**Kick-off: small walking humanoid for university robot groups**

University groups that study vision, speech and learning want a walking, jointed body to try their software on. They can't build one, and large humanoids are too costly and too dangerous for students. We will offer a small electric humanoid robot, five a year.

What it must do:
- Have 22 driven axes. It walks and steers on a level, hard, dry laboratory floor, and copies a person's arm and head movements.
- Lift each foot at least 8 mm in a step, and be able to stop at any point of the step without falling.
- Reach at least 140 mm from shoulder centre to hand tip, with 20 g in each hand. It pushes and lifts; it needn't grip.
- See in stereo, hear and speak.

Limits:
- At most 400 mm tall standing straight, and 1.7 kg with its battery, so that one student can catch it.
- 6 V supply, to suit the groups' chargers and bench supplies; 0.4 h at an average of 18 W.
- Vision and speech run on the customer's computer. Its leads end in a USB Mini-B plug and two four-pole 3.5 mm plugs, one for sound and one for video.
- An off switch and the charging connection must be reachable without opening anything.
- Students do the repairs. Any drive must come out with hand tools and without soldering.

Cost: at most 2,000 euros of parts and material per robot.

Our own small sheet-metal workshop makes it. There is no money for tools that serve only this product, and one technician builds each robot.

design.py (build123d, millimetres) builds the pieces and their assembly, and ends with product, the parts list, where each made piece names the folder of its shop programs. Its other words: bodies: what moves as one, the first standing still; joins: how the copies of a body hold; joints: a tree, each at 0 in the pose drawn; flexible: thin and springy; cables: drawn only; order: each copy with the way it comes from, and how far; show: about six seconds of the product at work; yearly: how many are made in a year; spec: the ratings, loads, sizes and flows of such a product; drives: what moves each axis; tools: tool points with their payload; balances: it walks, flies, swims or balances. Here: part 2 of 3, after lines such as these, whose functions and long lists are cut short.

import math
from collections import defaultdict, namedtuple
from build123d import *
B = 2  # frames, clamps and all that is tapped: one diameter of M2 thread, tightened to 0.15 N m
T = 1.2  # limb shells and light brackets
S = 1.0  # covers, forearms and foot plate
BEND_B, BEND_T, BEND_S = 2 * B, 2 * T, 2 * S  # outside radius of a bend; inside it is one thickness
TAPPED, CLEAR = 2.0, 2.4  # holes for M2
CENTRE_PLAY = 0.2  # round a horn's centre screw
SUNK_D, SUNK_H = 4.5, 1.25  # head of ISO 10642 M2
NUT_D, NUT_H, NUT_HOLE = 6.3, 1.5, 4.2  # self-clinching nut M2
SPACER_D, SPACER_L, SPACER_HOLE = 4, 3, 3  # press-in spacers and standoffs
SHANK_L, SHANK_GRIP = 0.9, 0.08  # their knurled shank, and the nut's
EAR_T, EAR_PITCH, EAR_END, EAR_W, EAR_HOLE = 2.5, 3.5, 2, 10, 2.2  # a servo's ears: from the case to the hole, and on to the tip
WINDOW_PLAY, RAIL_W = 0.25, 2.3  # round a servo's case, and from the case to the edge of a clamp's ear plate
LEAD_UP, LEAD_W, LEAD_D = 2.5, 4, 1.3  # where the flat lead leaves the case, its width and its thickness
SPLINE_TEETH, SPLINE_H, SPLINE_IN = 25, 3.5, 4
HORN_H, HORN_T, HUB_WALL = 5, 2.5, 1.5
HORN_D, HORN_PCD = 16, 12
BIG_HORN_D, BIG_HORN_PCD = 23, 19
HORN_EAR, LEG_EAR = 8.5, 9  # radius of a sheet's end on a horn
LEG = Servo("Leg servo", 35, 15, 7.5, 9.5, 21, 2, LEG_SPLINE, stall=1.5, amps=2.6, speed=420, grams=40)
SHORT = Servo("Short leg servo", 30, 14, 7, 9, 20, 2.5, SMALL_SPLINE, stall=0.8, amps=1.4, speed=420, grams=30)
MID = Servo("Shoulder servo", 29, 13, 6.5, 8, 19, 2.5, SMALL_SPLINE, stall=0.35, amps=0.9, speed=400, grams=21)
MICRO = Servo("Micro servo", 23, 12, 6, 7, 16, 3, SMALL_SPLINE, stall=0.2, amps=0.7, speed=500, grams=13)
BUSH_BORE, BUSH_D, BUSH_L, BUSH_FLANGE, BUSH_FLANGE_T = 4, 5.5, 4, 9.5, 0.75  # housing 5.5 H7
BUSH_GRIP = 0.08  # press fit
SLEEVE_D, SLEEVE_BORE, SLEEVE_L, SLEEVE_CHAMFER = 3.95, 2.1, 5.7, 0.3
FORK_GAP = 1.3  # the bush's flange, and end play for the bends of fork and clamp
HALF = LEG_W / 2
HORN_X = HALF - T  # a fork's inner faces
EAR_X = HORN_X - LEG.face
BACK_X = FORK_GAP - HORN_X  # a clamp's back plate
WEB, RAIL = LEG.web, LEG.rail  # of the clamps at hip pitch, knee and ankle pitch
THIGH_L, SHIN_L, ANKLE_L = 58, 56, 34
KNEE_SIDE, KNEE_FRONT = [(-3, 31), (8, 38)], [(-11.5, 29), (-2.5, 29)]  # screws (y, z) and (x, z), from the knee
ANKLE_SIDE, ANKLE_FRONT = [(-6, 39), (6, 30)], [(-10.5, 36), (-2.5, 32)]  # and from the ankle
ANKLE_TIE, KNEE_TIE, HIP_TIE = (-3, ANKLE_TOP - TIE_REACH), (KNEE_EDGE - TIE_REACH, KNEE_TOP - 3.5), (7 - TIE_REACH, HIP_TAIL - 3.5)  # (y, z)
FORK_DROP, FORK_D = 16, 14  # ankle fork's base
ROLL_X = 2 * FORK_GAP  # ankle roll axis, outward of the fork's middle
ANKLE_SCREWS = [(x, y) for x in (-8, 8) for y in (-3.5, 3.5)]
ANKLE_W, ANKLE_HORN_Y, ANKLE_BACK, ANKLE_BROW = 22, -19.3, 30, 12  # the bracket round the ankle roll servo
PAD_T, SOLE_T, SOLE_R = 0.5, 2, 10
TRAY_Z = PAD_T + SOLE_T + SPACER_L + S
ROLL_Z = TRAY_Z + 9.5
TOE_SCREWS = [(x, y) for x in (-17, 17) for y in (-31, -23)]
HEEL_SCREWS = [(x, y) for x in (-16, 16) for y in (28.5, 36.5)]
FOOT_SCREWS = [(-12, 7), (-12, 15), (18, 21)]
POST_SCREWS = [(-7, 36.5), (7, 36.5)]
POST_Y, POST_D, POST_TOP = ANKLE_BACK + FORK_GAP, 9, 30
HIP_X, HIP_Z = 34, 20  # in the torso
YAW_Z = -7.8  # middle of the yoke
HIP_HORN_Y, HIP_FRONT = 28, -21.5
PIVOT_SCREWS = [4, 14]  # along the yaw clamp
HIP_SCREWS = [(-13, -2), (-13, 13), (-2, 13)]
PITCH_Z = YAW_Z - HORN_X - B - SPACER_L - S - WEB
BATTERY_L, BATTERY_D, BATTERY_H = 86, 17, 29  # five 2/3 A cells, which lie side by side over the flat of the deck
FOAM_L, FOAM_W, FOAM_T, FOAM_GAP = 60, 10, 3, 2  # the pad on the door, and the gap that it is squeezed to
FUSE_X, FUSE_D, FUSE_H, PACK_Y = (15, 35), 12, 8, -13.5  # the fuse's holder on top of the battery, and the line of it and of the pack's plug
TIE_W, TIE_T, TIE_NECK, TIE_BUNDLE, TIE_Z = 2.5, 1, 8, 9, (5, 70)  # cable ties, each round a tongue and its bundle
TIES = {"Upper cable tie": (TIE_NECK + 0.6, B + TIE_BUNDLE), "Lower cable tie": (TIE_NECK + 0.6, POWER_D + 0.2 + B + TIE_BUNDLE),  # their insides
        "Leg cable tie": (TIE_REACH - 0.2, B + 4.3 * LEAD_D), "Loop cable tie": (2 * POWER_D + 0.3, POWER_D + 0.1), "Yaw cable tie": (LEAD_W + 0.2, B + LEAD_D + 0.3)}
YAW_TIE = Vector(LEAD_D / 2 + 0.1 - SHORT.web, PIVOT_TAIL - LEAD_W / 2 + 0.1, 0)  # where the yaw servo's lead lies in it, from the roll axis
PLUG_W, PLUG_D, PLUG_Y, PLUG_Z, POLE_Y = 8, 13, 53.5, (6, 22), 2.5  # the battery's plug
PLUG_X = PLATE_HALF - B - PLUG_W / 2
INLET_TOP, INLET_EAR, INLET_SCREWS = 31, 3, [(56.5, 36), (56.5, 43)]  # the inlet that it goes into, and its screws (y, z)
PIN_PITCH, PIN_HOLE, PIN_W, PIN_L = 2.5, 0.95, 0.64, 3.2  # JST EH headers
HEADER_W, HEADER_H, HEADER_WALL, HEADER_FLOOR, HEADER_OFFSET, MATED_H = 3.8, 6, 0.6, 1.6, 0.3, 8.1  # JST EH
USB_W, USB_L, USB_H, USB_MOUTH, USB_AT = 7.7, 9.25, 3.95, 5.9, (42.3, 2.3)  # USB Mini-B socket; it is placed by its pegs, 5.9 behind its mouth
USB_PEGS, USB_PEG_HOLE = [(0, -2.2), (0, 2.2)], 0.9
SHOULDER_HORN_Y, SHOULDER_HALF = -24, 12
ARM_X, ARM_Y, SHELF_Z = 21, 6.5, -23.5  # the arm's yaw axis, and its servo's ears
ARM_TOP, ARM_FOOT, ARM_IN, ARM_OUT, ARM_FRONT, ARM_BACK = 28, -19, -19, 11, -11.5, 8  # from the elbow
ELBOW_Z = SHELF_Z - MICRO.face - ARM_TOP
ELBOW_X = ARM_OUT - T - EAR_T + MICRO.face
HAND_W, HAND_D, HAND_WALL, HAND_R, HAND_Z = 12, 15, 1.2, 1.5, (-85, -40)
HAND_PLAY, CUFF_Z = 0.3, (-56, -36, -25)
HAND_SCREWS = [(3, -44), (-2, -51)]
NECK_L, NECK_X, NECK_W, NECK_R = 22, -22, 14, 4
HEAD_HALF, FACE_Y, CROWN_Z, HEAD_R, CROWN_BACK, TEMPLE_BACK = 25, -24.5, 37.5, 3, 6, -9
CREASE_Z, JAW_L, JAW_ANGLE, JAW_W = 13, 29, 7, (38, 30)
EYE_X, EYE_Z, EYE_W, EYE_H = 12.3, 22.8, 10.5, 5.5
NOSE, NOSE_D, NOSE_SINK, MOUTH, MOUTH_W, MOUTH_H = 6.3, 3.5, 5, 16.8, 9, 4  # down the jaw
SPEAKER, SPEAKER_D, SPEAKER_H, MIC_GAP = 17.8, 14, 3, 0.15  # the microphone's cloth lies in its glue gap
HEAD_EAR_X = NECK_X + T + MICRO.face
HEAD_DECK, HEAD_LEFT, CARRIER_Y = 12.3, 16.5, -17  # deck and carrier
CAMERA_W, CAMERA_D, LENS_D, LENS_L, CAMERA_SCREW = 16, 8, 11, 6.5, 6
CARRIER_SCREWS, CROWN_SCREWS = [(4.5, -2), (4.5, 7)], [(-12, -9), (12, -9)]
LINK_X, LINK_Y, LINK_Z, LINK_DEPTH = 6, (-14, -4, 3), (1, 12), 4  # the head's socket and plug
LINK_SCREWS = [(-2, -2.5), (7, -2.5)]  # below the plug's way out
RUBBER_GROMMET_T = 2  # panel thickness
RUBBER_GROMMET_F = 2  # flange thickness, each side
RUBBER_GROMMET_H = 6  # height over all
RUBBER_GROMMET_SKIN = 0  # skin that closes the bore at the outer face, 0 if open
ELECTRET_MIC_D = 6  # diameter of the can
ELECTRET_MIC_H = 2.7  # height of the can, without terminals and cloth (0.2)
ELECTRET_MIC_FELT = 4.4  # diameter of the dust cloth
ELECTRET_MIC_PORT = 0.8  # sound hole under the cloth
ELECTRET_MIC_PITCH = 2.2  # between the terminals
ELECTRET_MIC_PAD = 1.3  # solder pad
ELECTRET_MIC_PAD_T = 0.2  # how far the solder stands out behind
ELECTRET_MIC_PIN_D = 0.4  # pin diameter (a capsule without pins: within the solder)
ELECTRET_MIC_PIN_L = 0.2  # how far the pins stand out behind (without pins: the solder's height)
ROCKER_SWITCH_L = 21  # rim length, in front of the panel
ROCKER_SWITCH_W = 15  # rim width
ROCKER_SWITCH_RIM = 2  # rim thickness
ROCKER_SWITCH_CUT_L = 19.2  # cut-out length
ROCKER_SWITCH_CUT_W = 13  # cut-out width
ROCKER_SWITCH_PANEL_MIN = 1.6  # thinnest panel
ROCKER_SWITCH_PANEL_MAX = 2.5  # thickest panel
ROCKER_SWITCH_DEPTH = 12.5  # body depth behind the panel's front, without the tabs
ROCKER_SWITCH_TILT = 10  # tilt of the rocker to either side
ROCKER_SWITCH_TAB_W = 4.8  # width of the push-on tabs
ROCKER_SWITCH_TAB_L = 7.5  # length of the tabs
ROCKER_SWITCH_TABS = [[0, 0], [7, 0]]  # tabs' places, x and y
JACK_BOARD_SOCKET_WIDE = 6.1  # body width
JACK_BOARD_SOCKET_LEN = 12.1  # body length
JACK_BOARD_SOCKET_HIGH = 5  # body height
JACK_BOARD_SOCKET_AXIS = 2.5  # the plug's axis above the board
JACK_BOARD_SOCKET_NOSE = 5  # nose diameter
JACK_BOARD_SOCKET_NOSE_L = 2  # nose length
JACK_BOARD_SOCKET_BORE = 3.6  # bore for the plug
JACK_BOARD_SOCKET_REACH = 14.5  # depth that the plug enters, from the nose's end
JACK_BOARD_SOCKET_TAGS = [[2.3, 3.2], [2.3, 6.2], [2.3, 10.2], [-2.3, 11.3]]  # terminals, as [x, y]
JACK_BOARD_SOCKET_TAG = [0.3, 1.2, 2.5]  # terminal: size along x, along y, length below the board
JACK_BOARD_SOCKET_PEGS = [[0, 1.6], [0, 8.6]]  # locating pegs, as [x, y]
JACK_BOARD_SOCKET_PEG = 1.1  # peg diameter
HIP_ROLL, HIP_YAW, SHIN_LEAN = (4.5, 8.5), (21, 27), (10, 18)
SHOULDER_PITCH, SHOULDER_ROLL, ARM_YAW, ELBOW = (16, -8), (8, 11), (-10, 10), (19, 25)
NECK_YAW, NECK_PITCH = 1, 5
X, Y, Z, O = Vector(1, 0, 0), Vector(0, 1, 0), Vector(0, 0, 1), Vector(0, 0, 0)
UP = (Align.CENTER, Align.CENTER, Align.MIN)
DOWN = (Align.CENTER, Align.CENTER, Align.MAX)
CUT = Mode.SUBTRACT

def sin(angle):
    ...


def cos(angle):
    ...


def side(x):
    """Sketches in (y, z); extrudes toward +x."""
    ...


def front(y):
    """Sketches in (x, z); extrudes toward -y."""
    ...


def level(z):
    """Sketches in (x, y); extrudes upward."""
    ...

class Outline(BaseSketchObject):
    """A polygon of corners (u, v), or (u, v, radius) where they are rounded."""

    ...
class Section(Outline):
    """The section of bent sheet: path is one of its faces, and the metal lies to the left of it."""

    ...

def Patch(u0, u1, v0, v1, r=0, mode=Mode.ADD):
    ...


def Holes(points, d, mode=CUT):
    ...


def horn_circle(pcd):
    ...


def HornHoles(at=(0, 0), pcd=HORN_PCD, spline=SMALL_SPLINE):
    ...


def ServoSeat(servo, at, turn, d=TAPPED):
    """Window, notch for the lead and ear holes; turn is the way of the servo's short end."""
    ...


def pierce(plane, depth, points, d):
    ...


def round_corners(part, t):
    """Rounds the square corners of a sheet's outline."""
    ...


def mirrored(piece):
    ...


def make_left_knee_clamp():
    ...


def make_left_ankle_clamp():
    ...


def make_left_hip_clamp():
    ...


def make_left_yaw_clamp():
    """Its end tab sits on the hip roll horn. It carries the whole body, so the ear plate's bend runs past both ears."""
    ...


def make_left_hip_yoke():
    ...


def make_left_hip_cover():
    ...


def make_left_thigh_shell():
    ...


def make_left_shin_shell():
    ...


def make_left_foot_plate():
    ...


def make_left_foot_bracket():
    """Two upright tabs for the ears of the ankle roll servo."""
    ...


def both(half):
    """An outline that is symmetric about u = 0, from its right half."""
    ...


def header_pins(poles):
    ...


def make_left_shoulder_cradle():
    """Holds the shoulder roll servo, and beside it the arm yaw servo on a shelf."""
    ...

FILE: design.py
def make_left_upper_arm_shell():
    """Hangs from the yaw horn; the elbow servo slides into its outer wall from behind."""
    root, top, out, inn = ARM_FRONT + BEND_T, ARM_TOP - BEND_T, ARM_OUT - BEND_T, ARM_IN + BEND_T
    crown, outer, inner, chin = (-13, 4), (-13, 12), (-12, 17), (-12, 5)
    with BuildPart() as shell:
        with BuildSketch(front(ARM_FRONT + T)):
            Outline([(crown[0], top), (inn, inner[1]), (inn, inner[0]), (chin[0], ARM_FOOT + 1.5), (chin[1], ARM_FOOT + 1.5), (out, outer[0]), (out, outer[1]), (crown[1], top)])
        extrude(amount=T)
        with BuildSketch(side(crown[0])):
            Section([(root, ARM_TOP), (ARM_FRONT, ARM_TOP), (ARM_FRONT, top)])
        extrude(amount=crown[1] - crown[0])
        with BuildSketch(level(ARM_TOP - T)):
            Outline([(crown[0], root), (crown[1], root), (HORN_EAR, -5, 4), (HORN_EAR, HORN_EAR, 7), (crown[0], HORN_EAR, 5)])
            HornHoles()
        extrude(amount=T)
        with BuildSketch(side(chin[0])):
            Section([(ARM_FRONT, ARM_FOOT + 1.5), (ARM_FRONT, ARM_FOOT), (ARM_FRONT + 4.5 * sin(60), ARM_FOOT - 4.5 * cos(60))])
        extrude(amount=chin[1] - chin[0])
        with BuildSketch(level(inner[0])):
            Section([(ARM_IN, ARM_BACK), (ARM_IN, ARM_FRONT), (inn, ARM_FRONT)])
        extrude(amount=inner[1] - inner[0])
        with BuildSketch(level(outer[0])):
            Section([(out, ARM_FRONT), (ARM_OUT, ARM_FRONT), (ARM_OUT, root)])
        extrude(amount=outer[1] - outer[0])
        with BuildSketch(side(ARM_OUT - T)):
            slot, low, high, end = -MICRO.width / 2 - WINDOW_PLAY, -MICRO.near - WINDOW_PLAY, MICRO.far + WINDOW_PLAY, 2.7 - MICRO.holes[1]
            Outline([(root, outer[0]), (5, outer[0], 2), (5, low, 1), (slot, low, 0.6), (slot, high, 0.6), (5, high, 1), (5, end, 2), (root + 0.5, end, 4), (root + 0.5, outer[1] + 1), (root, outer[1])])
            Holes([(0, -z) for z in MICRO.holes], CLEAR)
        extrude(amount=T)
        round_corners(shell, T)
    return shell.part


def make_elbow_nut_plate():
    """Slides round the elbow servo, behind both its ears."""
    back, low, high = MICRO.width / 2 + WINDOW_PLAY, -MICRO.near - WINDOW_PLAY, MICRO.far + WINDOW_PLAY
    with BuildPart() as plate:
        with BuildSketch():
            Patch(-3, back + 2.5, -MICRO.holes[0] - 2.5, -MICRO.holes[1] + 2.5, 2)
            Patch(-back, back, low, high, 0.6, CUT)
            Holes([(0, -z) for z in MICRO.holes], TAPPED)
        extrude(amount=B)
    return plate.part


def make_left_forearm():
    """A strip on the elbow horn that is folded round the hand."""
    out, inn, face = ELBOW_X + S, ELBOW_X - HAND_W - HAND_PLAY - S, -HAND_D / 2 - HAND_PLAY - S
    low, mid, high = CUFF_Z
    root, back = face + BEND_S, HAND_D / 2
    with BuildPart() as forearm:
        with BuildSketch(side(ELBOW_X)):
            Outline([(root, low), (back, low), (back, -4), (root + 0.5, -4), (root + 0.5, high + 1), (root, high)])
            Circle(HORN_EAR)
            HornHoles()
            Holes(HAND_SCREWS, CLEAR)
        extrude(amount=S)
        with BuildSketch(front(face + S)):
            Outline([(inn + BEND_S, low), (out - BEND_S, low), (out - BEND_S, high), (inn + BEND_S, mid)])
        extrude(amount=S)
        with BuildSketch(level(low)):
            Section([(out - BEND_S, face), (out, face), (out, root)], S)
        extrude(amount=high - low)
        with BuildSketch(level(low)):
            Section([(inn, back), (inn, face), (inn + BEND_S, face)], S)
        extrude(amount=mid - low)
        round_corners(forearm, S)
    return forearm.part


def make_hand():
    with BuildPart() as hand:
        with BuildSketch(level(HAND_Z[0])):
            RectangleRounded(HAND_W, HAND_D, HAND_R)
            RectangleRounded(HAND_W - 2 * HAND_WALL, HAND_D - 2 * HAND_WALL, HAND_R - HAND_WALL, mode=CUT)
        extrude(amount=HAND_Z[1] - HAND_Z[0])
        pierce(side(-HAND_W / 2), HAND_W, HAND_SCREWS, CLEAR)
    return hand.part


def make_hand_nut_plate():
    with BuildPart() as plate:
        with BuildSketch(side(-B / 2)):
            Patch(-5, 6, HAND_SCREWS[1][1] - 3.5, HAND_SCREWS[0][1] + 3.5, 2)
            Holes(HAND_SCREWS, TAPPED)
        extrude(amount=B)
    return plate.part


# ================================================================ neck and head
def make_neck_bracket():
    edge = NECK_R + T
    with BuildPart() as bracket:
        with BuildSketch(front(NECK_W / 2)):
            Section([(NECK_X, edge), (NECK_X, 0), (NECK_X + edge, 0)], T, [NECK_R])
        extrude(amount=NECK_W)
        with BuildSketch(level(0)):
            Patch(NECK_X + edge, 0, -NECK_W / 2, NECK_W / 2)
            Circle(HORN_EAR)
            HornHoles()
        extrude(amount=T)
        with BuildSketch(side(NECK_X)):
            Patch(-NECK_W / 2, NECK_W / 2, edge, NECK_L)
            Holes([(0, NECK_L)], 2 * HORN_EAR, Mode.ADD)
            HornHoles((0, NECK_L))
        extrude(amount=T)
    return bracket.part


def jaw(depth=0):
    """The lower face's plane: from the crease, v runs up it; it extrudes forward."""
    return Plane(origin=(0, FACE_Y, CREASE_Z), x_dir=X, z_dir=(0, -cos(JAW_ANGLE), -sin(JAW_ANGLE))).offset(-depth)


def make_head_shell():
    edge, brow, low = HEAD_HALF - HEAD_R - S, CROWN_Z - HEAD_R - S, CREASE_Z + 1
    with BuildPart() as shell:
        with BuildSketch(level(low)):
            Section([(-HEAD_HALF, TEMPLE_BACK), (-HEAD_HALF, FACE_Y), (HEAD_HALF, FACE_Y), (HEAD_HALF, TEMPLE_BACK)], S, [HEAD_R] * 2)
        extrude(amount=brow - 0.5 - low)
        with BuildSketch(side(0.5 - edge)):
            Section([(CROWN_BACK, CROWN_Z), (FACE_Y, CROWN_Z), (FACE_Y, brow - 1)], S, [HEAD_R])
        extrude(amount=2 * edge - 1)
        with BuildSketch(side(-JAW_W[0] / 2)):
            Section([(FACE_Y, low + 1), (FACE_Y, CREASE_Z), (FACE_Y + sin(JAW_ANGLE), CREASE_Z - cos(JAW_ANGLE))], S)
        extrude(amount=JAW_W[0])
        with BuildSketch(jaw(S)):
            Outline(both([(JAW_W[1] / 2, -JAW_L, 1), (JAW_W[0] / 2, -1)]))
            with Locations((0, -MOUTH)):
                RectangleRounded(MOUTH_W, MOUTH_H, 0.8, mode=CUT)
        extrude(amount=S)
        with Locations(jaw()), Locations((0, -NOSE)):
            CounterSinkHole(NOSE_D / 2, NOSE_SINK / 2, 2 * S, 90)
        with BuildSketch(front(FACE_Y + S)):
            for x in (-EYE_X, EYE_X):
                with Locations((x, EYE_Z)):
                    Ellipse(EYE_W / 2, EYE_H / 2)
        extrude(amount=S, mode=CUT)
        pierce(level(CROWN_Z - S), S, CROWN_SCREWS, CLEAR)
        round_corners(shell, S)
    return shell.part


def make_head_frame():
    """A channel over the neck pitch servo, which stands in its right leg."""
    edge, span = HEAD_DECK - BEND_B, (-6, 20)
    with BuildPart() as frame:
        with BuildSketch(front(span[1])):
            Section([(HEAD_LEFT, edge), (HEAD_LEFT, HEAD_DECK), (HEAD_EAR_X, HEAD_DECK), (HEAD_EAR_X, edge)], B)
        extrude(amount=span[1] - span[0])
        with BuildSketch(side(HEAD_EAR_X)):
            Outline([(span[0], edge), (span[0] - 6, 4, 2), (span[0] - 6, -4, 2), (span[0] - 1, -8.8, 2), (span[1] - 1, -8.8, 2), (span[1] + 3, -4, 2), (span[1] + 3, 4, 2), (span[1], edge)])
            ServoSeat(MICRO, (0, 0), 180)
        extrude(amount=B)
        with BuildSketch(side(HEAD_LEFT - B)):
            Outline([(span[0], edge), (span[0], -6, 2), (32, -6, 2), (32, 6, 2), (span[1], edge)])
            Holes(LINK_SCREWS, TAPPED)
        extrude(amount=B)
        pierce(level(HEAD_DECK - B), B, CARRIER_SCREWS, TAPPED)
    return frame.part


def camera_screws():
    return [(x + k * CAMERA_SCREW, EYE_Z + k * CAMERA_SCREW) for x in (-EYE_X, EYE_X) for k in (-1, 1)]


def make_camera_carrier():
    """One rigid plate for both cameras; its top flange carries the head shell."""
    half, top, low = 21.5, CROWN_Z - S, HEAD_DECK + BEND_T
    with BuildPart() as carrier:
        with BuildSketch(side(-half)):
            Section([(CROWN_SCREWS[0][1] + 6.5, top), (CARRIER_Y, top), (CARRIER_Y, low)])
        extrude(amount=2 * half)
        with BuildSketch(side(CARRIER_SCREWS[0][0] - 6)):
            Section([(CARRIER_Y, low + 1), (CARRIER_Y, HEAD_DECK), (11, HEAD_DECK)])
        extrude(amount=12)
        pierce(front(CARRIER_Y + T), T, [(-EYE_X, EYE_Z), (EYE_X, EYE_Z)], LENS_D + 0.4)
        pierce(front(CARRIER_Y + T), T, camera_screws(), EAR_HOLE)
        pierce(level(HEAD_DECK), T, CARRIER_SCREWS, CLEAR)
        pierce(level(top - T), T, CROWN_SCREWS, NUT_HOLE)
        round_corners(carrier, T)
    return carrier.part


# ================================================================ the other hand of each handed piece
def make_right_knee_clamp():
    return mirrored(make_left_knee_clamp())


def make_right_ankle_clamp():
    return mirrored(make_left_ankle_clamp())


def make_right_hip_clamp():
    return mirrored(make_left_hip_clamp())


def make_right_yaw_clamp():
    return mirrored(make_left_yaw_clamp())


def make_right_hip_yoke():
    return mirrored(make_left_hip_yoke())


def make_right_hip_cover():
    return mirrored(make_left_hip_cover())


def make_right_thigh_shell():
    return mirrored(make_left_thigh_shell())


def make_right_shin_shell():
    return mirrored(make_left_shin_shell())


def make_right_foot_plate():
    return mirrored(make_left_foot_plate())


def make_right_foot_bracket():
    return mirrored(make_left_foot_bracket())


def make_right_shoulder_cradle():
    return mirrored(make_left_shoulder_cradle())


def make_right_upper_arm_shell():
    return mirrored(make_left_upper_arm_shell())


def make_right_forearm():
    return mirrored(make_left_forearm())


# ================================================================ bought parts
def servo_case(servo):
    middle, top = servo.near - servo.length / 2, servo.up + servo.collar
    with BuildPart() as case:
        with BuildSketch(level(-servo.down)):
            with Locations((middle, 0)):
                RectangleRounded(servo.length, servo.width, 1)
        extrude(amount=servo.down + servo.up)
        with BuildSketch(level(-3), level(5 - servo.down)):  # seams between lid, middle and floor
            with Locations((middle, 0)):
                Rectangle(servo.length + 1, servo.width + 1)
                RectangleRounded(servo.length - 0.5, servo.width - 0.5, 0.75, mode=CUT)
        extrude(amount=0.3, mode=CUT)
        with BuildSketch():
            with Locations((middle, 0)):
                RectangleRounded(servo.holes[0] - servo.holes[1] + 2 * EAR_END - 0.2, EAR_W, 4)
            Holes([(x, 0) for x in servo.holes], EAR_HOLE)
        extrude(amount=EAR_T)
        with BuildSketch(level(servo.up)):
            Circle(5.5)
            Holes([(-6.5, 0)], 5.6, Mode.ADD)
        extrude(amount=servo.collar)
        with Locations((0, 0, top)):
            Hole(servo.spline.d / 2 + 0.05, SPLINE_IN)
        with Locations((servo.near, 0, LEAD_UP - servo.down)):
            Box(2, LEAD_W + 0.3, LEAD_D + 0.4, mode=CUT)
    return case.part


def Splines(d, play=0):
    Outline([((d / 2 - 0.3 * (k % 2) + play) * cos(k * 180 / SPLINE_TEETH), (d / 2 - 0.3 * (k % 2) + play) * sin(k * 180 / SPLINE_TEETH)) for k in range(2 * SPLINE_TEETH)])


def servo_output(spline):
    """Drawn from the top of the servo's collar."""
    with BuildPart() as output:
        Cylinder(spline.d / 2, SPLINE_IN, align=DOWN)
        with BuildSketch():
            Splines(spline.d)
        extrude(amount=SPLINE_H)
        with Locations((0, 0, SPLINE_H)):
            Hole(spline.screw / 2, spline.tapped)
    return output.part


def horn(d, pcd, spline):
    """A round horn; its face is z = 0."""
    with BuildPart() as disc:
        Cylinder(d / 2, HORN_T, align=DOWN)
        chamfer(disc.edges().filter_by(GeomType.CIRCLE), 0.3)
        Cylinder(spline.d / 2 + HUB_WALL, HORN_H - 0.5, align=DOWN)
        with BuildSketch(level(-HORN_H)):
            Splines(spline.d, 0.02)
        extrude(amount=SPLINE_H, mode=CUT)
        Hole((spline.screw + CENTRE_PLAY) / 2)
        with Locations(*horn_circle(pcd)):
            Hole(TAPPED / 2)
    return disc.part


def pan_screw(d, length, head, high, washer=0):
    with BuildPart() as screw:
        with BuildSketch(Plane.XZ):
            Outline([(0, -length), (d / 2 - 0.25, -length), (d / 2, 0.25 - length), (d / 2, 0), (head / 2, 0), (head / 2, high, high * 0.6), (0, high)])
        revolve(axis=Axis.Z)
        if washer:
            with BuildSketch():
                Circle(washer / 2)
            extrude(amount=0.7)
        with BuildSketch(level(high)):
            Rectangle(head / 2, head / 8)
            Rectangle(head / 8, head / 2)
        extrude(amount=-high * 0.6, mode=CUT)
    return screw.part


def make_pivot_screw():
    with BuildPart() as screw:  # ISO 4762 M2 x 8
        Cylinder(3.8 / 2, 2, align=UP)
        Cylinder(TAPPED / 2, 8, align=DOWN)
        with BuildSketch(level(2)):
            RegularPolygon(1.5 / 2, 6, major_radius=False)
        extrude(amount=-1, mode=CUT)
    return screw.part


def make_sunk_screw():
    with BuildPart() as screw:  # ISO 10642 M2 x 5
        Cone(TAPPED / 2, SUNK_D / 2, SUNK_H, align=DOWN)
        Cylinder(TAPPED / 2, 5, align=DOWN)
        with BuildSketch():
            RegularPolygon(1.3 / 2, 6, major_radius=False)
        extrude(amount=-0.8, mode=CUT)
    return screw.part


def cable_tie(wide, long):
    """Drawn closed, its inside from y = 0 to long."""
    with BuildPart() as tie:
        with BuildSketch(level(-TIE_W / 2)):
            Patch(-wide / 2 - TIE_T, wide / 2 + TIE_T, -TIE_T, long + TIE_T, 0.3 + TIE_T)
            Patch(-wide / 2, wide / 2, 0, long, 0.3, CUT)
        extrude(amount=TIE_W)
        with Locations((0, long + 1.8, 0)):
            Box(4.5, 3.6, 4.5)
            Box(4.5, TIE_T + 0.3, TIE_W + 0.3, mode=CUT)  # the lock's slot
    return tie.part


def press_in(d, high, hole, bore):
    """A body on z = 0, and below it the shank that is pressed into the sheet's hole."""
    with BuildPart() as insert:
        Cylinder(d / 2, high, align=UP)
        Cylinder((hole + SHANK_GRIP) / 2, SHANK_L, align=DOWN)
        chamfer(insert.edges().filter_by(GeomType.CIRCLE).sort_by(Axis.Z)[0], 0.15)
        Hole(bore / 2)
    return insert.part


def make_bush():
    with BuildPart() as bush:
        Cylinder((BUSH_D + BUSH_GRIP) / 2, BUSH_L - BUSH_FLANGE_T, align=DOWN)
        chamfer(bush.edges().filter_by(GeomType.CIRCLE).sort_by(Axis.Z)[0], 0.3)
        Cylinder(BUSH_FLANGE / 2, BUSH_FLANGE_T, align=UP)
        chamfer(bush.edges().filter_by(GeomType.CIRCLE).sort_by(Axis.Z)[-1], 0.4)  # leads the fork over its clamp
        Hole(BUSH_BORE / 2)
    return bush.part


def make_battery():
    with BuildPart() as pack:
        with BuildSketch():
            SlotOverall(BATTERY_L, BATTERY_D)  # the shrink sleeve is taut over the five cells
        extrude(amount=BATTERY_H)
        fillet(pack.edges().filter_by(Plane.XY), 1)
    return pack.part


def make_fuse_holder():
    with BuildPart() as holder:
        Box(FUSE_X[1] - FUSE_X[0], FUSE_D, FUSE_H, align=UP)
        fillet(holder.edges().group_by(Axis.Z)[-1] + holder.edges().filter_by(Axis.Z), 1)
        with BuildSketch(front(-FUSE_D / 2)):  # the cap's rim; the fuse pulls out forward
            with Locations((0, FUSE_H / 2)):
                RectangleRounded(14, 5.5, 1)
        extrude(amount=0.8)
    return holder.part


def make_battery_pad():
    with BuildPart() as pad:
        Box(FOAM_L, FOAM_W, FOAM_T, align=UP)
    return pad.part


def make_camera():
    with BuildPart() as camera:
        Box(CAMERA_W, CAMERA_W, CAMERA_D, align=DOWN)
        Cylinder(LENS_D / 2, LENS_L, align=UP)
        with Locations((0, 0, LENS_L)):
            CounterSinkHole(1.5, 3, 1)
        with Locations((-CAMERA_SCREW, -CAMERA_SCREW), (CAMERA_SCREW, CAMERA_SCREW)):
            Hole(TAPPED / 2, 4)
    return camera.part


def make_speaker():
    with BuildPart() as speaker:
        Cylinder(SPEAKER_D / 2, SPEAKER_H, align=DOWN)
        chamfer(speaker.edges().filter_by(GeomType.CIRCLE).sort_by(Axis.Z)[0], 0.8)
        Hole(SPEAKER_D / 2 - 1.5, 0.5)
    return speaker.part


def link_shroud(play):
    with BuildSketch(front(LINK_Y[1])) as shroud:
        x0, x1, z0, z1 = HEAD_LEFT + 2 - play, HEAD_LEFT + LINK_X - 1 + play, LINK_Z[0] + 1 - play, LINK_Z[1] - 1 + play
        Outline([(x0, z0), (x1, z0), (x1, z1 - 1.5), (x1 - 1.5, z1), (x0, z1)])  # one bevelled corner keys it
    return shroud.sketch


def make_head_socket():
    with BuildPart() as socket:
        with BuildSketch(side(HEAD_LEFT)):
            Patch(*LINK_Y[:2], *LINK_Z, 1)
        extrude(amount=LINK_X)
        with BuildSketch(side(HEAD_LEFT)):  # its fixing ear
            Outline([(LINK_Y[1] - 1, -5.5, 1), (10, -5.5, 1), (10, 6, 1), (LINK_Y[1] - 1, LINK_Z[1])])
            Holes(LINK_SCREWS, EAR_HOLE)
        extrude(amount=0.8)
        extrude(link_shroud(0), amount=LINK_DEPTH + 1, mode=CUT)
    return socket.part


def make_head_plug():
    with BuildPart() as plug:
        with BuildSketch(side(HEAD_LEFT + 1)):
            Patch(*LINK_Y[1:], *LINK_Z, 1)
        extrude(amount=LINK_X - 1)
        extrude(link_shroud(0.01), amount=LINK_DEPTH)
    return plug.part


def header_key(poles, play):
    """A header's pocket, with the slot in one wall that takes the plug's rib."""
    half, y = (poles + 1) * PIN_PITCH / 2 - HEADER_WALL - play, HEADER_W / 2 - HEADER_WALL - play
    with BuildSketch(level(HEADER_FLOOR)) as pocket:
        Patch(-half, half, -y - HEADER_OFFSET, y - HEADER_OFFSET)
        Patch(play - 1.2, 1.2 - play, 0, HEADER_W / 2 - HEADER_OFFSET)
    return pocket.sketch


def shrouded_header(poles):
    with BuildPart() as header:
        with Locations((0, -HEADER_OFFSET)):
            Box((poles + 1) * PIN_PITCH, HEADER_W, HEADER_H, align=UP)
        extrude(header_key(poles, 0), amount=HEADER_H, mode=CUT)
        with BuildSketch(level(-PIN_L)):
            with Locations(*header_pins(poles)):
                Rectangle(PIN_W, PIN_W)
        extrude(amount=PIN_L + HEADER_H - 0.8)
    return header.part


def header_plug(poles):
    """Drawn where it sits in its header."""
    with BuildPart() as plug:
        extrude(header_key(poles, 0.05), amount=HEADER_H - HEADER_FLOOR)
        with Locations((0, -HEADER_OFFSET, HEADER_H)):
            Box((poles + 1) * PIN_PITCH - 0.5, HEADER_W, MATED_H - HEADER_H, align=UP)
        with BuildSketch(level(HEADER_FLOOR)):
            with Locations(*header_pins(poles)):
                Rectangle(PIN_W - 0.02, PIN_W - 0.02)
        extrude(amount=HEADER_H - HEADER_FLOOR, mode=CUT)
    return plug.part

def make_usb_socket():
    """Its mouth, toward +x, has the sizes of USB 2.0 Mini-B."""
    with BuildPart() as socket:
        with Locations((USB_MOUTH - USB_L / 2, 0)):
            Box(USB_L, USB_W, USB_H, align=UP)
        with BuildSketch(side(USB_MOUTH)):
            Outline(both([(2.95, 0.45), (2.95, 1.5), (3.45, 2.3), (3.45, 3.55)]))
            Patch(-2.3, 2.3, 1.6, 2.7, mode=CUT)  # the tongue
        extrude(amount=-6.5, mode=CUT)
        with BuildSketch():
            Holes(USB_PEGS, USB_PEG_HOLE - 0.1, Mode.ADD)
        extrude(amount=-1)
    return socket.part


def supply_nose(play):
    with BuildSketch(level(PLUG_Z[1])) as nose:
        half, long = PLUG_W / 2 - 1 + play, PLUG_D / 2 - 1 + play
        Outline([(PLUG_X + u, PLUG_Y + v) for u, v in both([(half, -long), (half, long - 1.5), (half - 1.5, long)])])  # two bevelled corners key it
    return nose.sketch


def supply_poles():
    return [(PLUG_X, PLUG_Y + s * POLE_Y) for s in (-1, 1)]


def make_supply_inlet():
    """The robot's half, dead when parted: two pins inside a shroud, and an ear with two threaded inserts."""
    with BuildPart() as inlet:
        with BuildSketch(level(PLUG_Z[1])):
            with Locations((PLUG_X, PLUG_Y)):
                RectangleRounded(PLUG_W, PLUG_D, 0.5)
        extrude(amount=INLET_TOP - PLUG_Z[1])
        with BuildSketch(side(PLUG_X + PLUG_W / 2)):
            (y, _), (_, top) = INLET_SCREWS
            Patch(y - 3, y + 3, INLET_TOP - 1, top + 3, 0.5)
            Holes(INLET_SCREWS, TAPPED)
        extrude(amount=-INLET_EAR)
        extrude(supply_nose(0), amount=7, mode=CUT)
        with BuildSketch(level(PLUG_Z[1] + 1)):
            Holes(supply_poles(), 3.02, Mode.ADD)
        extrude(amount=6)
    return inlet.part


def make_battery_plug():
    """The live half: its two sleeves lie sunk in the nose."""
    with BuildPart() as plug:
        with BuildSketch(level(PLUG_Z[0])):
            with Locations((PLUG_X, PLUG_Y)):
                RectangleRounded(PLUG_W, PLUG_D, 1)
        extrude(amount=PLUG_Z[1] - PLUG_Z[0])
        chamfer(plug.edges().group_by(Axis.Z)[0], 0.8)
        extrude(supply_nose(-0.05), amount=6.5)
        pierce(level(PLUG_Z[1]), 6.5, supply_poles(), 3)
    return plug.part


def rubber_grommet(hole, bore, flange):
    with BuildPart() as grommet:
        with Locations((0, 0, RUBBER_GROMMET_F / 2), (0, 0, -RUBBER_GROMMET_T - RUBBER_GROMMET_F / 2)):
            Cylinder(flange / 2, RUBBER_GROMMET_F)
        fillet(grommet.edges(), 0.4 * RUBBER_GROMMET_F)
        with Locations((0, 0, -RUBBER_GROMMET_T / 2)):
            Cylinder(hole / 2, RUBBER_GROMMET_T)  # the groove that the panel sits in
        with Locations((0, 0, RUBBER_GROMMET_F - RUBBER_GROMMET_SKIN)):
            Cylinder(bore / 2, RUBBER_GROMMET_H - RUBBER_GROMMET_SKIN, align=(Align.CENTER, Align.CENTER, Align.MAX), mode=Mode.SUBTRACT)
        rims = grommet.edges().filter_by(GeomType.CIRCLE).filter_by(lambda e: abs(e.radius - bore / 2) < 0.01).sort_by(Axis.Z)
        fillet(rims[:1] if RUBBER_GROMMET_SKIN else rims, 0.2 * RUBBER_GROMMET_F)
    return grommet.part


def make_electret_mic_can():
    with BuildPart() as can:
        Cylinder(ELECTRET_MIC_D / 2, ELECTRET_MIC_H, align=(Align.CENTER, Align.CENTER, Align.MIN))
        fillet(can.edges().group_by(Axis.Z)[-1], 0.25)
        fillet(can.edges().group_by(Axis.Z)[0], 0.15)  # the edge is rolled over the board
        Cylinder(ELECTRET_MIC_D / 2 - 0.6, 0.2, align=(Align.CENTER, Align.CENTER, Align.MIN), mode=Mode.SUBTRACT)
        with Locations((0, 0, 0.2)):
            Cylinder(ELECTRET_MIC_D / 2 - 0.2, ELECTRET_MIC_H - 0.4, align=(Align.CENTER, Align.CENTER, Align.MIN), mode=Mode.SUBTRACT)
        with Locations((0, 0, ELECTRET_MIC_H)):
            Cylinder(ELECTRET_MIC_PORT / 2, 1, mode=Mode.SUBTRACT)
    return can.part


def make_electret_mic_cloth():
    with BuildPart() as cloth:
        with Locations((0, 0, ELECTRET_MIC_H)):
            Cylinder(ELECTRET_MIC_FELT / 2, 0.2, align=(Align.CENTER, Align.CENTER, Align.MIN))
    return cloth.part


def make_electret_mic_board():
    with BuildPart() as board:
        with Locations((0, 0, 0.2)):
            Cylinder(ELECTRET_MIC_D / 2 - 0.2, 0.4, align=(Align.CENTER, Align.CENTER, Align.MIN))
    return board.part


def make_electret_mic_terminals():
    with BuildPart() as terminals:
        with Locations((-ELECTRET_MIC_PITCH / 2, 0, 0.2), (ELECTRET_MIC_PITCH / 2, 0, 0.2)):
            Cylinder(ELECTRET_MIC_PAD / 2, ELECTRET_MIC_PAD_T + 0.2, align=(Align.CENTER, Align.CENTER, Align.MAX))
            Cylinder(ELECTRET_MIC_PIN_D / 2, ELECTRET_MIC_PIN_L + 0.2, align=(Align.CENTER, Align.CENTER, Align.MAX))
        with Locations((ELECTRET_MIC_PITCH / 2, 0, 0.2)):  # the track that joins ground to the can
            Box(ELECTRET_MIC_D / 2 - 0.6 - ELECTRET_MIC_PITCH / 2, ELECTRET_MIC_PAD / 2, 0.05, align=(Align.MIN, Align.CENTER, Align.MAX))
    return terminals.part


def make_rocker_switch_housing():
    with BuildPart() as housing:
        with Locations((0, 0, ROCKER_SWITCH_RIM / 2)):
            Box(ROCKER_SWITCH_L, ROCKER_SWITCH_W, ROCKER_SWITCH_RIM)
        fillet(housing.edges().filter_by(Axis.Z), 1)
        chamfer(housing.faces().sort_by(Axis.Z)[-1].edges(), 0.5)
        with Locations((0, 0, -ROCKER_SWITCH_DEPTH / 2)):
            Box(ROCKER_SWITCH_CUT_L - 0.3, ROCKER_SWITCH_CUT_W - 0.3, ROCKER_SWITCH_DEPTH)
        with BuildSketch(Plane.XZ):  # snap wedges at both ends; their slopes take every panel thickness
            end = ROCKER_SWITCH_CUT_L / 2 - 0.2
            Polygon((end, -ROCKER_SWITCH_PANEL_MIN), (end + 0.75, -ROCKER_SWITCH_PANEL_MAX - 0.4), (end, -ROCKER_SWITCH_DEPTH * 0.65), align=None)
            mirror(about=Plane.YZ)
        extrude(amount=ROCKER_SWITCH_CUT_W * 0.22, both=True)
        with Locations((0, 0, -2.5 - ROCKER_SWITCH_L / 10)):  # well for the rocker
            Box(ROCKER_SWITCH_CUT_L - 2.3, ROCKER_SWITCH_CUT_W - 1.7, ROCKER_SWITCH_L, align=(Align.CENTER, Align.CENTER, Align.MIN), mode=Mode.SUBTRACT)
        with Locations(Location((0, 0, ROCKER_SWITCH_RIM / 2), (90, 0, 0))):
            Cylinder(0.65, ROCKER_SWITCH_CUT_W - 0.8, mode=Mode.SUBTRACT)  # the rocker's pivots snap in here
        with Locations(*[(x, y, -ROCKER_SWITCH_DEPTH - ROCKER_SWITCH_TAB_L / 2) for x, y in ROCKER_SWITCH_TABS]):
            Box(0.8, ROCKER_SWITCH_TAB_W, ROCKER_SWITCH_TAB_L)
        with Locations(*[Location((x, y, -ROCKER_SWITCH_DEPTH - ROCKER_SWITCH_TAB_L * 0.6), (0, 90, 0)) for x, y in ROCKER_SWITCH_TABS]):
            Cylinder(ROCKER_SWITCH_TAB_W / 7, 2, mode=Mode.SUBTRACT)
    return housing.part


def make_rocker_switch_rocker():
    r, slope = ROCKER_SWITCH_CUT_L / 2 - 1.3, math.tan(math.radians(ROCKER_SWITCH_TILT))
    top = ROCKER_SWITCH_RIM / 2 + 0.3  # height of the V's bottom above the pivot
    with BuildPart() as level:
        with BuildSketch(Plane.XZ):
            Circle(r)
            Polygon((0, top), (r, top + r * slope), (r, -2), (-r, -2), (-r, top + r * slope), align=None, mode=Mode.INTERSECT)
        extrude(amount=ROCKER_SWITCH_CUT_W / 2 - 1, both=True)
        with Locations(Location((0, 0, 0), (90, 0, 0))):
            Cylinder(0.6, ROCKER_SWITCH_CUT_W - 0.9)
        with BuildSketch(Plane(Location((0.55 * r, 0, top + 0.55 * r * slope), (0, -ROCKER_SWITCH_TILT, 0)))):
            Rectangle(r * 0.4, 0.6)  # I: on
        extrude(amount=-0.2, mode=Mode.SUBTRACT)
        with BuildSketch(Plane(Location((-0.55 * r, 0, top + 0.55 * r * slope), (0, ROCKER_SWITCH_TILT, 0)))):
            Circle(r * 0.2)  # O: off
            Circle(r * 0.2 - 0.5, mode=Mode.SUBTRACT)
        extrude(amount=-0.2, mode=Mode.SUBTRACT)
    with BuildPart() as rocker:  # drawn off, its O end pressed
        with Locations(Location((0, 0, ROCKER_SWITCH_RIM / 2), (0, -ROCKER_SWITCH_TILT, 0))):
            add(level.part)
    return rocker.part


def make_jack_board_socket_body():
    with BuildPart() as body:
        with Locations((0, JACK_BOARD_SOCKET_LEN / 2, JACK_BOARD_SOCKET_HIGH / 2)):
            Box(JACK_BOARD_SOCKET_WIDE, JACK_BOARD_SOCKET_LEN, JACK_BOARD_SOCKET_HIGH)
        chamfer(body.edges().filter_by(Axis.Y).group_by(Axis.Z)[-1], 0.06 * JACK_BOARD_SOCKET_HIGH)
        with Locations(Location((0, 0, JACK_BOARD_SOCKET_AXIS), (90, 0, 0))):
            Cylinder(JACK_BOARD_SOCKET_NOSE / 2, JACK_BOARD_SOCKET_NOSE_L, align=(Align.CENTER, Align.CENTER, Align.MIN))
        with Locations(Location((0, -JACK_BOARD_SOCKET_NOSE_L, JACK_BOARD_SOCKET_AXIS), (90, 0, 0))):
            Cylinder(JACK_BOARD_SOCKET_BORE / 2, JACK_BOARD_SOCKET_REACH, align=(Align.CENTER, Align.CENTER, Align.MAX), mode=Mode.SUBTRACT)
        with Locations(*[(x, y, 0) for x, y in JACK_BOARD_SOCKET_PEGS]):
            Cylinder(JACK_BOARD_SOCKET_PEG / 2, 1, align=(Align.CENTER, Align.CENTER, Align.MAX))
    return body.part


def make_jack_board_socket_tags():
    along_x, along_y, long = JACK_BOARD_SOCKET_TAG
    with BuildPart() as tags:
        with Locations(*[(x, y, 0) for x, y in JACK_BOARD_SOCKET_TAGS]):
            Box(along_x, along_y, long, align=(Align.CENTER, Align.CENTER, Align.MAX))
    return tags.part


# ================================================================ links, joints and the order of assembly
PLACES, BODIES = defaultdict(list), defaultdict(list)
ORDER, JOINS, JOINTS, DRIVES, LINKS, SERVOS = [], [], [], [], {}, {}


class Link:
    """A body and its frame. Points and ways are given as for the left side; hand is -1 on the right."""

    def __init__(self, name, frame, hand=1):
        self.name, self.frame, self.hand = name, frame, hand
        self.word = "Left" if hand > 0 else "Right"

    def flip(self, v):
        return Vector(self.hand * Vector(v).X, Vector(v).Y, Vector(v).Z)

    def point(self, p):
        return (self.frame * Pos(self.flip(p))).position

    def way(self, v):
        return self.point(v) - self.frame.position

    def seat(self, at=O, up=Z, along=None):
        along = along or (Y if abs(Vector(up).X) > 0.5 else X)
        return Plane(origin=self.point(at), x_dir=self.way(along), z_dir=self.way(up)).location

    def handed(self, at=O, up=Z, along=X):
        """The place of a left piece, or of its mirror image."""
        return Plane(origin=self.point(at), x_dir=self.way(along) * self.hand, z_dir=self.way(up)).location

    def turned_over(self, z=0):
        """The place of a piece that serves the right side upside down."""
        return self.frame if self.hand > 0 else self.frame * Pos(0, 0, 2 * z) * Rot(0, 180, 0)

    def moved(self, by):
        return Link(self.name, self.frame * Pos(self.flip(by)), self.hand)

    def hinge(self, joint, body, at, axis, angle, limits, prefix=True):
        """The next link, on a hinge that stands at angle; limits count from standing straight."""
        joint, body = (f"{self.word.lower()} {n}" if prefix else n for n in (joint, body))
        JOINTS.append({"name": joint, "type": "hinge", "on": self.name, "moves": body, "at": self.point(at), "axis": self.way(axis) * self.hand, "range": [round(v - angle, 1) for v in limits]})
        LINKS[body] = Link(body, self.frame * Pos(self.flip(at)) * Location(O, self.flip(axis) * self.hand, angle), self.hand)
        LINKS[body].joint, LINKS[body].angle = joint, angle
        return LINKS[body]


def copy(piece, link, place):
    PLACES[piece].append(place)
    BODIES[link.name].append(name := f"{piece}-{len(PLACES[piece])}")
    return name


def step(steps, names, way=None, travel=60):
    steps.append({"put": names, **({"from": way, "travel": travel} if steps else {})})
    return names[0]


def put(steps, piece, link, place, way=None, travel=60):
    return step(steps, [copy(piece, link, p) for p in (place if isinstance(place, list) else [place])], way, travel)


def bring(steps, name, group, way, travel=80):
    ORDER.append({"group": name, "steps": group})
    step(steps, ["@" + name], way, travel)


def screw(steps, length, link, points, up):
    put(steps, f"Screw M2x{length}, thread lock", link, [link.seat(p, up) for p in points], link.way(up), length + 4)


def press(steps, piece, sheet, link, points, up):
    """Spacers, standoffs and nuts are pressed into their sheet first, and stay captive there."""
    put(steps, piece, link, [link.seat(p, up) for p in points], link.way(up), 6)
    JOINS.extend([name, sheet, "press"] for name in steps[-1]["put"])


class Drive:
    """A servo between the link that holds its case and the link on its horn. face, out and near are in the holder's frame."""

    def __init__(self, servo, joint, holder, turner, face, out, near):
        self.servo, self.joint, self.holder, self.turner = servo, joint, holder, turner
        self.out, self.near = holder.way(out), holder.way(near)
        self.case = holder.seat(Vector(face) - out * servo.face, out, near)
        self.face = Plane(origin=holder.point(face), x_dir=turner.way(near), z_dir=self.out).location
        self.horn, self.pcd = {MID: ("Large horn", BIG_HORN_PCD), LEG: ("Leg horn", HORN_PCD)}.get(servo, ("Horn", HORN_PCD))
        SERVOS[joint] = self

    def servo_in(self, steps, way=None, travel=40):
        by = [copy(f"{self.servo.name} case", self.holder, self.case), copy(f"{self.servo.name} output", self.turner, self.face * Pos(0, 0, -HORN_H))]
        step(steps, by, way or self.out, travel)
        DRIVES.append({"joint": self.joint, "by": by, "rated": round(self.servo.stall / 3, 2), "peak": self.servo.stall, "speed": self.servo.speed, "brake": False})

    def ears(self, z=0, flip=0):
        return [self.case * Pos(x, 0, z) * Rot(flip, 0, 0) for x in self.servo.holes]

    def ear_screws(self, steps, behind=False):
        put(steps, "Screw M2x5, thread lock", self.holder, self.ears(0, 180) if behind else self.ears(EAR_T), self.out * (-1 if behind else 1), 8)

    def horn_on(self, steps):
        put(steps, self.horn, self.turner, self.face, self.out, 8)

    def fit(self, steps, way=None):
        self.servo_in(steps, way)
        self.ear_screws(steps)
        self.horn_on(steps)

    def horn_screws(self, steps, t=T, count=4):
        lowest_first = sorted((self.face * Pos(u, v, t) for u, v in horn_circle(self.pcd)), key=lambda place: place.position.Z)
        put(steps, f"Screw M2x{5 if t == B else 4}, thread lock", self.turner, lowest_first[:count], self.out, 8)
        put(steps, "Leg horn screw" if self.servo is LEG else "Horn screw", self.turner, self.face * Pos(0, 0, t), self.out, 10)


def bush_in(steps, sheet, link, at, out):
    JOINS.append([put(steps, "Pivot bush", link, link.seat(at, -out), link.way(-out), 6), sheet, "press"])


def pivot(steps, link, at, out):
    put(steps, "Pivot sleeve", link, link.seat(at, out), link.way(out), 8)
    put(steps, "Pivot screw, thread lock", link, link.seat(Vector(at) + out * SLEEVE_L, out), link.way(out), 10)


def grommet(steps, sheet, link, at, up, piece="Grommet"):
    JOINS.append([put(steps, piece, link, link.seat(at, up), up, 8), sheet, "snap"])  # squeezed through the hole, it holds by its groove


def tie(piece, sheet, link, at, along, toward):
    """Pulled tight on the leads, which lie in it by then and run along it. All ties in the legs are drawn at one size"""
    name = copy(piece, link, Plane(origin=link.point(at), x_dir=link.way(toward).cross(link.way(along)), z_dir=link.way(along)).location)
    ORDER.append({"put": [name], "in_place": "tied"})
    if sheet:
        JOINS.append([name, sheet, "tie"])


def leg_ties(word):
    """For the clamps at ankle, knee and hip: its link, the place of its tie, the leads' way, and the side of the plate that they lie on."""
    yoke, thigh, shin = (LINKS[f"{word} {name}"] for name in ("hip yoke", "thigh", "shin"))
    middle = (TIE_T + TIES["Leg cable tie"][0]) / 2
    return {"ankle": (shin.moved((-FORK_GAP, 0, -SHIN_L)), Vector(EAR_X, ANKLE_TIE[0], ANKLE_TIE[1] + middle), Y, -X),
            "knee": (thigh.moved((-FORK_GAP, 0, -THIGH_L)), Vector(EAR_X, KNEE_TIE[0] + middle, KNEE_TIE[1]), Z, -X),
            "hip": (yoke.moved((0, 0, PITCH_Z)), Vector(BACK_X, HIP_TIE[1], -HIP_TIE[0] - middle), Y, X)}


def leg_links(torso, k):
    """Hip, knee and ankle bend so that the sole lies flat on the floor."""
    # A hip rolls fully inward only while the other rolls outward, or the feet meet; each range is given by itself
    hip = torso.hinge("hip roll", "hip block", (HIP_X, 0, HIP_Z), -Y, HIP_ROLL[k], (-25, 25))
    yoke = hip.hinge("hip yaw", "hip yoke", O, Z, HIP_YAW[k], (-35, 35))
    out, back, up = (yoke.way(v).Z for v in (X, Y, Z))
    height = (yoke.point((0, 0, PITCH_Z)).Z - ROLL_Z) / math.hypot(back, up)
    slope = math.degrees(math.acos((height - ANKLE_L - SHIN_L * cos(SHIN_LEAN[k])) / THIGH_L))
    thigh = yoke.hinge("hip pitch", "thigh", (0, 0, PITCH_Z), -X, slope + math.degrees(math.atan2(back, up)), (-30, 80))
    shin = thigh.hinge("knee", "shin", (-FORK_GAP, 0, -THIGH_L), X, slope + SHIN_LEAN[k], (0, 110))
    ankle = shin.hinge("ankle pitch", "ankle", (-FORK_GAP, 0, -SHIN_L), X, -SHIN_LEAN[k], (-45, 45))
    foot = ankle.hinge("ankle roll", "foot", (ROLL_X, 0, -ANKLE_L), Y, math.degrees(math.asin(out)), (-30, 30))
    return hip, yoke, thigh, shin, ankle, foot


def leg_link(name, link, drive, length, sides, fronts, clamp_name, gap):
    """Thigh or shin: its shell, with the next joint's servo in a clamp."""
    low = link.moved((-FORK_GAP, 0, -length))
    unit, steps = [], []
    put(unit, f"{link.word} {clamp_name}", low, low.handed())
    drive.fit(unit)
    shell = put(steps, f"{link.word} {name} shell", link, link.handed())
    bush_in(steps, shell, link, (-HORN_X, 0, 0), -X)
    if gap:
        press(steps, "Spacer", shell, link, [(x, -WEB - gap, z - length) for x, z in fronts], Y)
    bring(steps, f"{link.word.lower()} {clamp_name}", unit, link.way(Y), 40)
    screw(steps, 4, link, [(-HALF, y, z - length) for y, z in sides], -X)
    screw(steps, 8 if gap else 4, link, [(x, -WEB - gap - T, z - length) for x, z in fronts], -Y)
    return steps


def build_foot(ankle, foot):
    floor, steps, word = foot.moved((0, 0, -ROLL_Z)), [], foot.word
    roll = Drive(SHORT, foot.joint, foot, ankle, (0, ANKLE_HORN_Y, 0), -Y, -X)
    tray = put(steps, f"{word} foot plate", floor, floor.handed())
    for piece, points in (("Clinch nut", FOOT_SCREWS + POST_SCREWS), ("Spacer", TOE_SCREWS + HEEL_SCREWS)):
        press(steps, piece, tray, floor, [(x, y, TRAY_Z - S) for x, y in points], -Z)
    put(steps, f"{word} foot bracket", floor, floor.handed(), Z, 20)
    post = []
    bush_in(post, put(post, "Heel bracket", floor, floor.frame), floor, (0, POST_Y, ROLL_Z), Y)
    bring(steps, f"{word.lower()} heel bracket", post, Z, 30)
    screw(steps, 5, floor, [(x, y, TRAY_Z + B) for x, y in FOOT_SCREWS], Z)
    screw(steps, 4, floor, [(x, y, TRAY_Z + T) for x, y in POST_SCREWS], Z)
    roll.fit(steps, Z)
    plates = [put(steps, f"{end} plate", floor, floor.turned_over(PAD_T + SOLE_T / 2), -Z, 10) for end in ("Toe", "Heel")]
    screw(steps, 6, floor, [(x, y, TRAY_Z) for x, y in TOE_SCREWS + HEEL_SCREWS], Z)
    for end, plate in zip(("Toe", "Heel"), plates):
        JOINS.append([put(steps, f"{end} pad", floor, floor.turned_over(PAD_T / 2), -Z, 10), plate, "glue"])
    low, cross = ankle.moved((ROLL_X, 0, -ANKLE_L)), []
    put(cross, "Ankle bracket", low, low.frame)
    bush_in(cross, put(cross, "Ankle fork", ankle, ankle.seat(O, Z, X), ankle.way(Z), 20), ankle, (-HORN_X, 0, 0), -X)
    screw(cross, 4, low, [(x, y, ANKLE_L - FORK_DROP + B) for x, y in ANKLE_SCREWS], Z)
    bring(steps, ankle.name, cross, ankle.way(Z), 40)
    roll.horn_screws(steps, B, count=2)  # the brow's bend leaves room for the lower two
    pivot(steps, low, (0, ANKLE_BACK, 0), Y)
    return steps


def build_leg(torso, k):
    hip, yoke, thigh, shin, ankle, foot = leg_links(torso, k)
    word, steps = torso.word, []
    roll = Drive(LEG, hip.joint, torso, hip, (HIP_X, HIP_HORN_Y, HIP_Z), -Y, X)
    yaw = Drive(SHORT, yoke.joint, hip, yoke, (0, 0, YAW_Z - HORN_X), -Z, -Y)
    pitch = Drive(LEG, thigh.joint, yoke, thigh, (HORN_X, 0, PITCH_Z), X, -Y)
    knee = Drive(LEG, shin.joint, thigh, shin, (HORN_X - FORK_GAP, 0, -THIGH_L), X, -Z)
    bend = Drive(LEG, ankle.joint, shin, ankle, (HORN_X - FORK_GAP, 0, -SHIN_L), X, -Z)
    top = (0, 0, YAW_Z - BACK_X)
    roll.servo_in(steps)
    roll.horn_on(steps)
    put(steps, f"{word} yaw clamp", hip, hip.handed((0, 0, YAW_Z), Y, -Z), roll.out, 20)
    roll.horn_screws(steps, B)
    bracket = put(steps, "Hip pivot bracket", hip, hip.turned_over(), hip.way(-Y), 50)
    screw(steps, 4, hip, [(B - SHORT.web, y, 0) for y in PIVOT_SCREWS], X)
    yaw.fit(steps)
    fork, middle = [], yoke.moved((0, 0, YAW_Z))
    bush_in(fork, put(fork, f"{word} hip yoke", middle, middle.handed()), middle, (0, 0, HORN_X), Z)
    bring(steps, yoke.name, fork, yoke.way(X), 50)
    yaw.horn_screws(steps, B)
    pivot(steps, hip, top, Z)
    low = yoke.moved((0, 0, PITCH_Z))
    cover = []
    press(cover, "Spacer", put(cover, f"{word} hip cover", low, low.handed()), low, [(x, y, WEB + S) for x, y in HIP_SCREWS], Z)
    bring(steps, f"{word.lower()} hip cover", cover, low.way(-Z), 20)
    put(steps, f"{word} hip clamp", low, low.handed(O, Y), low.way(-Z), 30)
    screw(steps, 8, low, [(x, y, WEB - B) for x, y in HIP_SCREWS], -Z)
    pitch.fit(steps)
    for link, drive, parent, group in (
        (thigh, pitch, low, leg_link("thigh", thigh, knee, THIGH_L, KNEE_SIDE, KNEE_FRONT, "knee clamp", SPACER_L)),
        (shin, knee, thigh.moved((-FORK_GAP, 0, -THIGH_L)), leg_link("shin", shin, bend, SHIN_L, ANKLE_SIDE, ANKLE_FRONT, "ankle clamp", 0)),
        (ankle, bend, shin.moved((-FORK_GAP, 0, -SHIN_L)), build_foot(ankle, foot)),
    ):
        bring(steps, (foot if link is ankle else link).name, group, link.way(-Z), 40)
        drive.horn_screws(steps, B if link is ankle else T)
        pivot(steps, parent, (BACK_X, 0, 0), -X)
    bring(ORDER, f"{word.lower()} leg", steps, -Z, 60)
    roll.ear_screws(ORDER, behind=True)
    pivot(ORDER, hip, (0, HIP_FRONT, 0), -Y)
    for name, place in leg_ties(word.lower()).items():
        tie("Leg cable tie", f"{word} {name} clamp-1", *place)
    tie("Yaw cable tie", bracket, hip, YAW_TIE + X * (LEAD_D / 2 + 0.1), Z, -X)


def build_arm(shoulder, pitch, k):
    cradle = shoulder.hinge("shoulder roll", "cradle", O, -Y, SHOULDER_ROLL[k], (0, 120))
    upper = cradle.hinge("arm yaw", "upper arm", (ARM_X, ARM_Y, ELBOW_Z), Z, ARM_YAW[k], (-80, 80))
    fore = upper.hinge("elbow", "forearm", O, -X, ELBOW[k], (0, 120))
    roll = Drive(MID, cradle.joint, cradle, shoulder, (0, SHOULDER_HORN_Y, 0), -Y, Z)
    yaw = Drive(MICRO, upper.joint, cradle, upper, (ARM_X, ARM_Y, SHELF_Z - MICRO.face), -Z, -Y)
    elbow = Drive(MICRO, fore.joint, upper, fore, (ELBOW_X, 0, 0), X, -Z)
    word, steps, low, hand = shoulder.word, [], [], []
    put(steps, f"{word} shoulder cradle", cradle, cradle.handed())
    roll.fit(steps)
    yaw.fit(steps)
    put(steps, f"{word} upper-arm shell", upper, upper.handed(), yaw.out, 20)
    yaw.horn_screws(steps)
    elbow.servo_in(steps, upper.way(Y))
    put(steps, "Elbow nut plate", upper, upper.seat((ELBOW_X - MICRO.face - B * (upper.hand > 0), 0, 0), X * upper.hand, Y), upper.way(Y), 20)
    put(steps, "Screw M2x6, thread lock", upper, elbow.ears(EAR_T + T), elbow.out, 10)
    elbow.horn_on(steps)
    put(low, f"{word} forearm", fore, fore.handed())
    tube = put(hand, "Hand", fore, fore.handed((ELBOW_X - HAND_W / 2, 0, 0)))
    JOINS.append([put(hand, "Hand nut plate", fore, fore.handed((ELBOW_X - HAND_WALL - B / 2, 0, 0)), fore.way(Z), 20), tube, "glue"])  # just inside the tube's upper end
    bring(low, f"{word.lower()} hand", hand, fore.way(-Z), 30)
    screw(low, 5, fore, [(ELBOW_X + S, y, z) for y, z in HAND_SCREWS], X)
    bring(steps, fore.name, low, elbow.out, 30)
    elbow.horn_screws(steps, S)
    put(ORDER, "Shoulder bracket", shoulder, shoulder.turned_over(), pitch.out, 40)
    pitch.horn_screws(ORDER)
    bring(ORDER, f"{word.lower()} arm", steps, shoulder.way(X), 60)
    roll.horn_screws(ORDER)


def build_head(neck, yaw):
    head = neck.hinge("neck pitch", "head", (0, 0, NECK_L), X, NECK_PITCH, (-30, 30), prefix=False)
    pitch = Drive(MICRO, head.joint, head, neck, (NECK_X + T, 0, 0), -X, -Y)
    steps, eyes, face = [], [], []
    put(steps, "Head frame", head, head.frame)
    pitch.fit(steps)
    socket = put(steps, "Head socket", head, head.frame, head.way(X), 20)
    screw(steps, 4, head, [(HEAD_LEFT + 0.8, y, z) for y, z in LINK_SCREWS], X)
    press(eyes, "Clinch nut", put(eyes, "Camera carrier", head, head.frame), head, [(x, y, CROWN_Z - S - T) for x, y in CROWN_SCREWS], -Z)
    put(eyes, "Camera", head, [head.seat((x, CARRIER_Y + T, EYE_Z), -Y) for x in (-EYE_X, EYE_X)], head.way(Y), 30)
    screw(eyes, 4, head, [(x, CARRIER_Y, z) for x, z in camera_screws()], -Y)
    bring(steps, "cameras", eyes, head.way(Z), 20)
    screw(steps, 4, head, [(x, y, HEAD_DECK + T) for x, y in CARRIER_SCREWS], Z)
    shell = put(face, "Head shell", head, head.frame)
    behind = head.frame * jaw(S).location
    microphone = [copy(f"Microphone {part}", head, behind * Pos(0, -NOSE, -ELECTRET_MIC_H - MIC_GAP)) for part in ("can", "cloth", "board", "terminals")]
    JOINS.append([step(face, microphone, head.way(-jaw().z_dir), 20), shell, "glue"])
    JOINS.append([put(face, "Speaker", head, behind * Pos(0, -SPEAKER), head.way(Y), 20), shell, "glue"])
    bring(steps, "face", face, head.way(-Y), 40)
    screw(steps, 4, head, [(x, y, CROWN_Z) for x, y in CROWN_SCREWS], Z)
    put(ORDER, "Neck bracket", neck, neck.frame, Z, 20)
    yaw.horn_screws(ORDER)
    bring(ORDER, "head", steps, Z, 50)
    pitch.horn_screws(ORDER)
    JOINS.append([put(ORDER, "Head plug", head, head.frame, head.way(Y), 15), socket, "press"])  # it holds by its sprung contacts and pulls off by hand
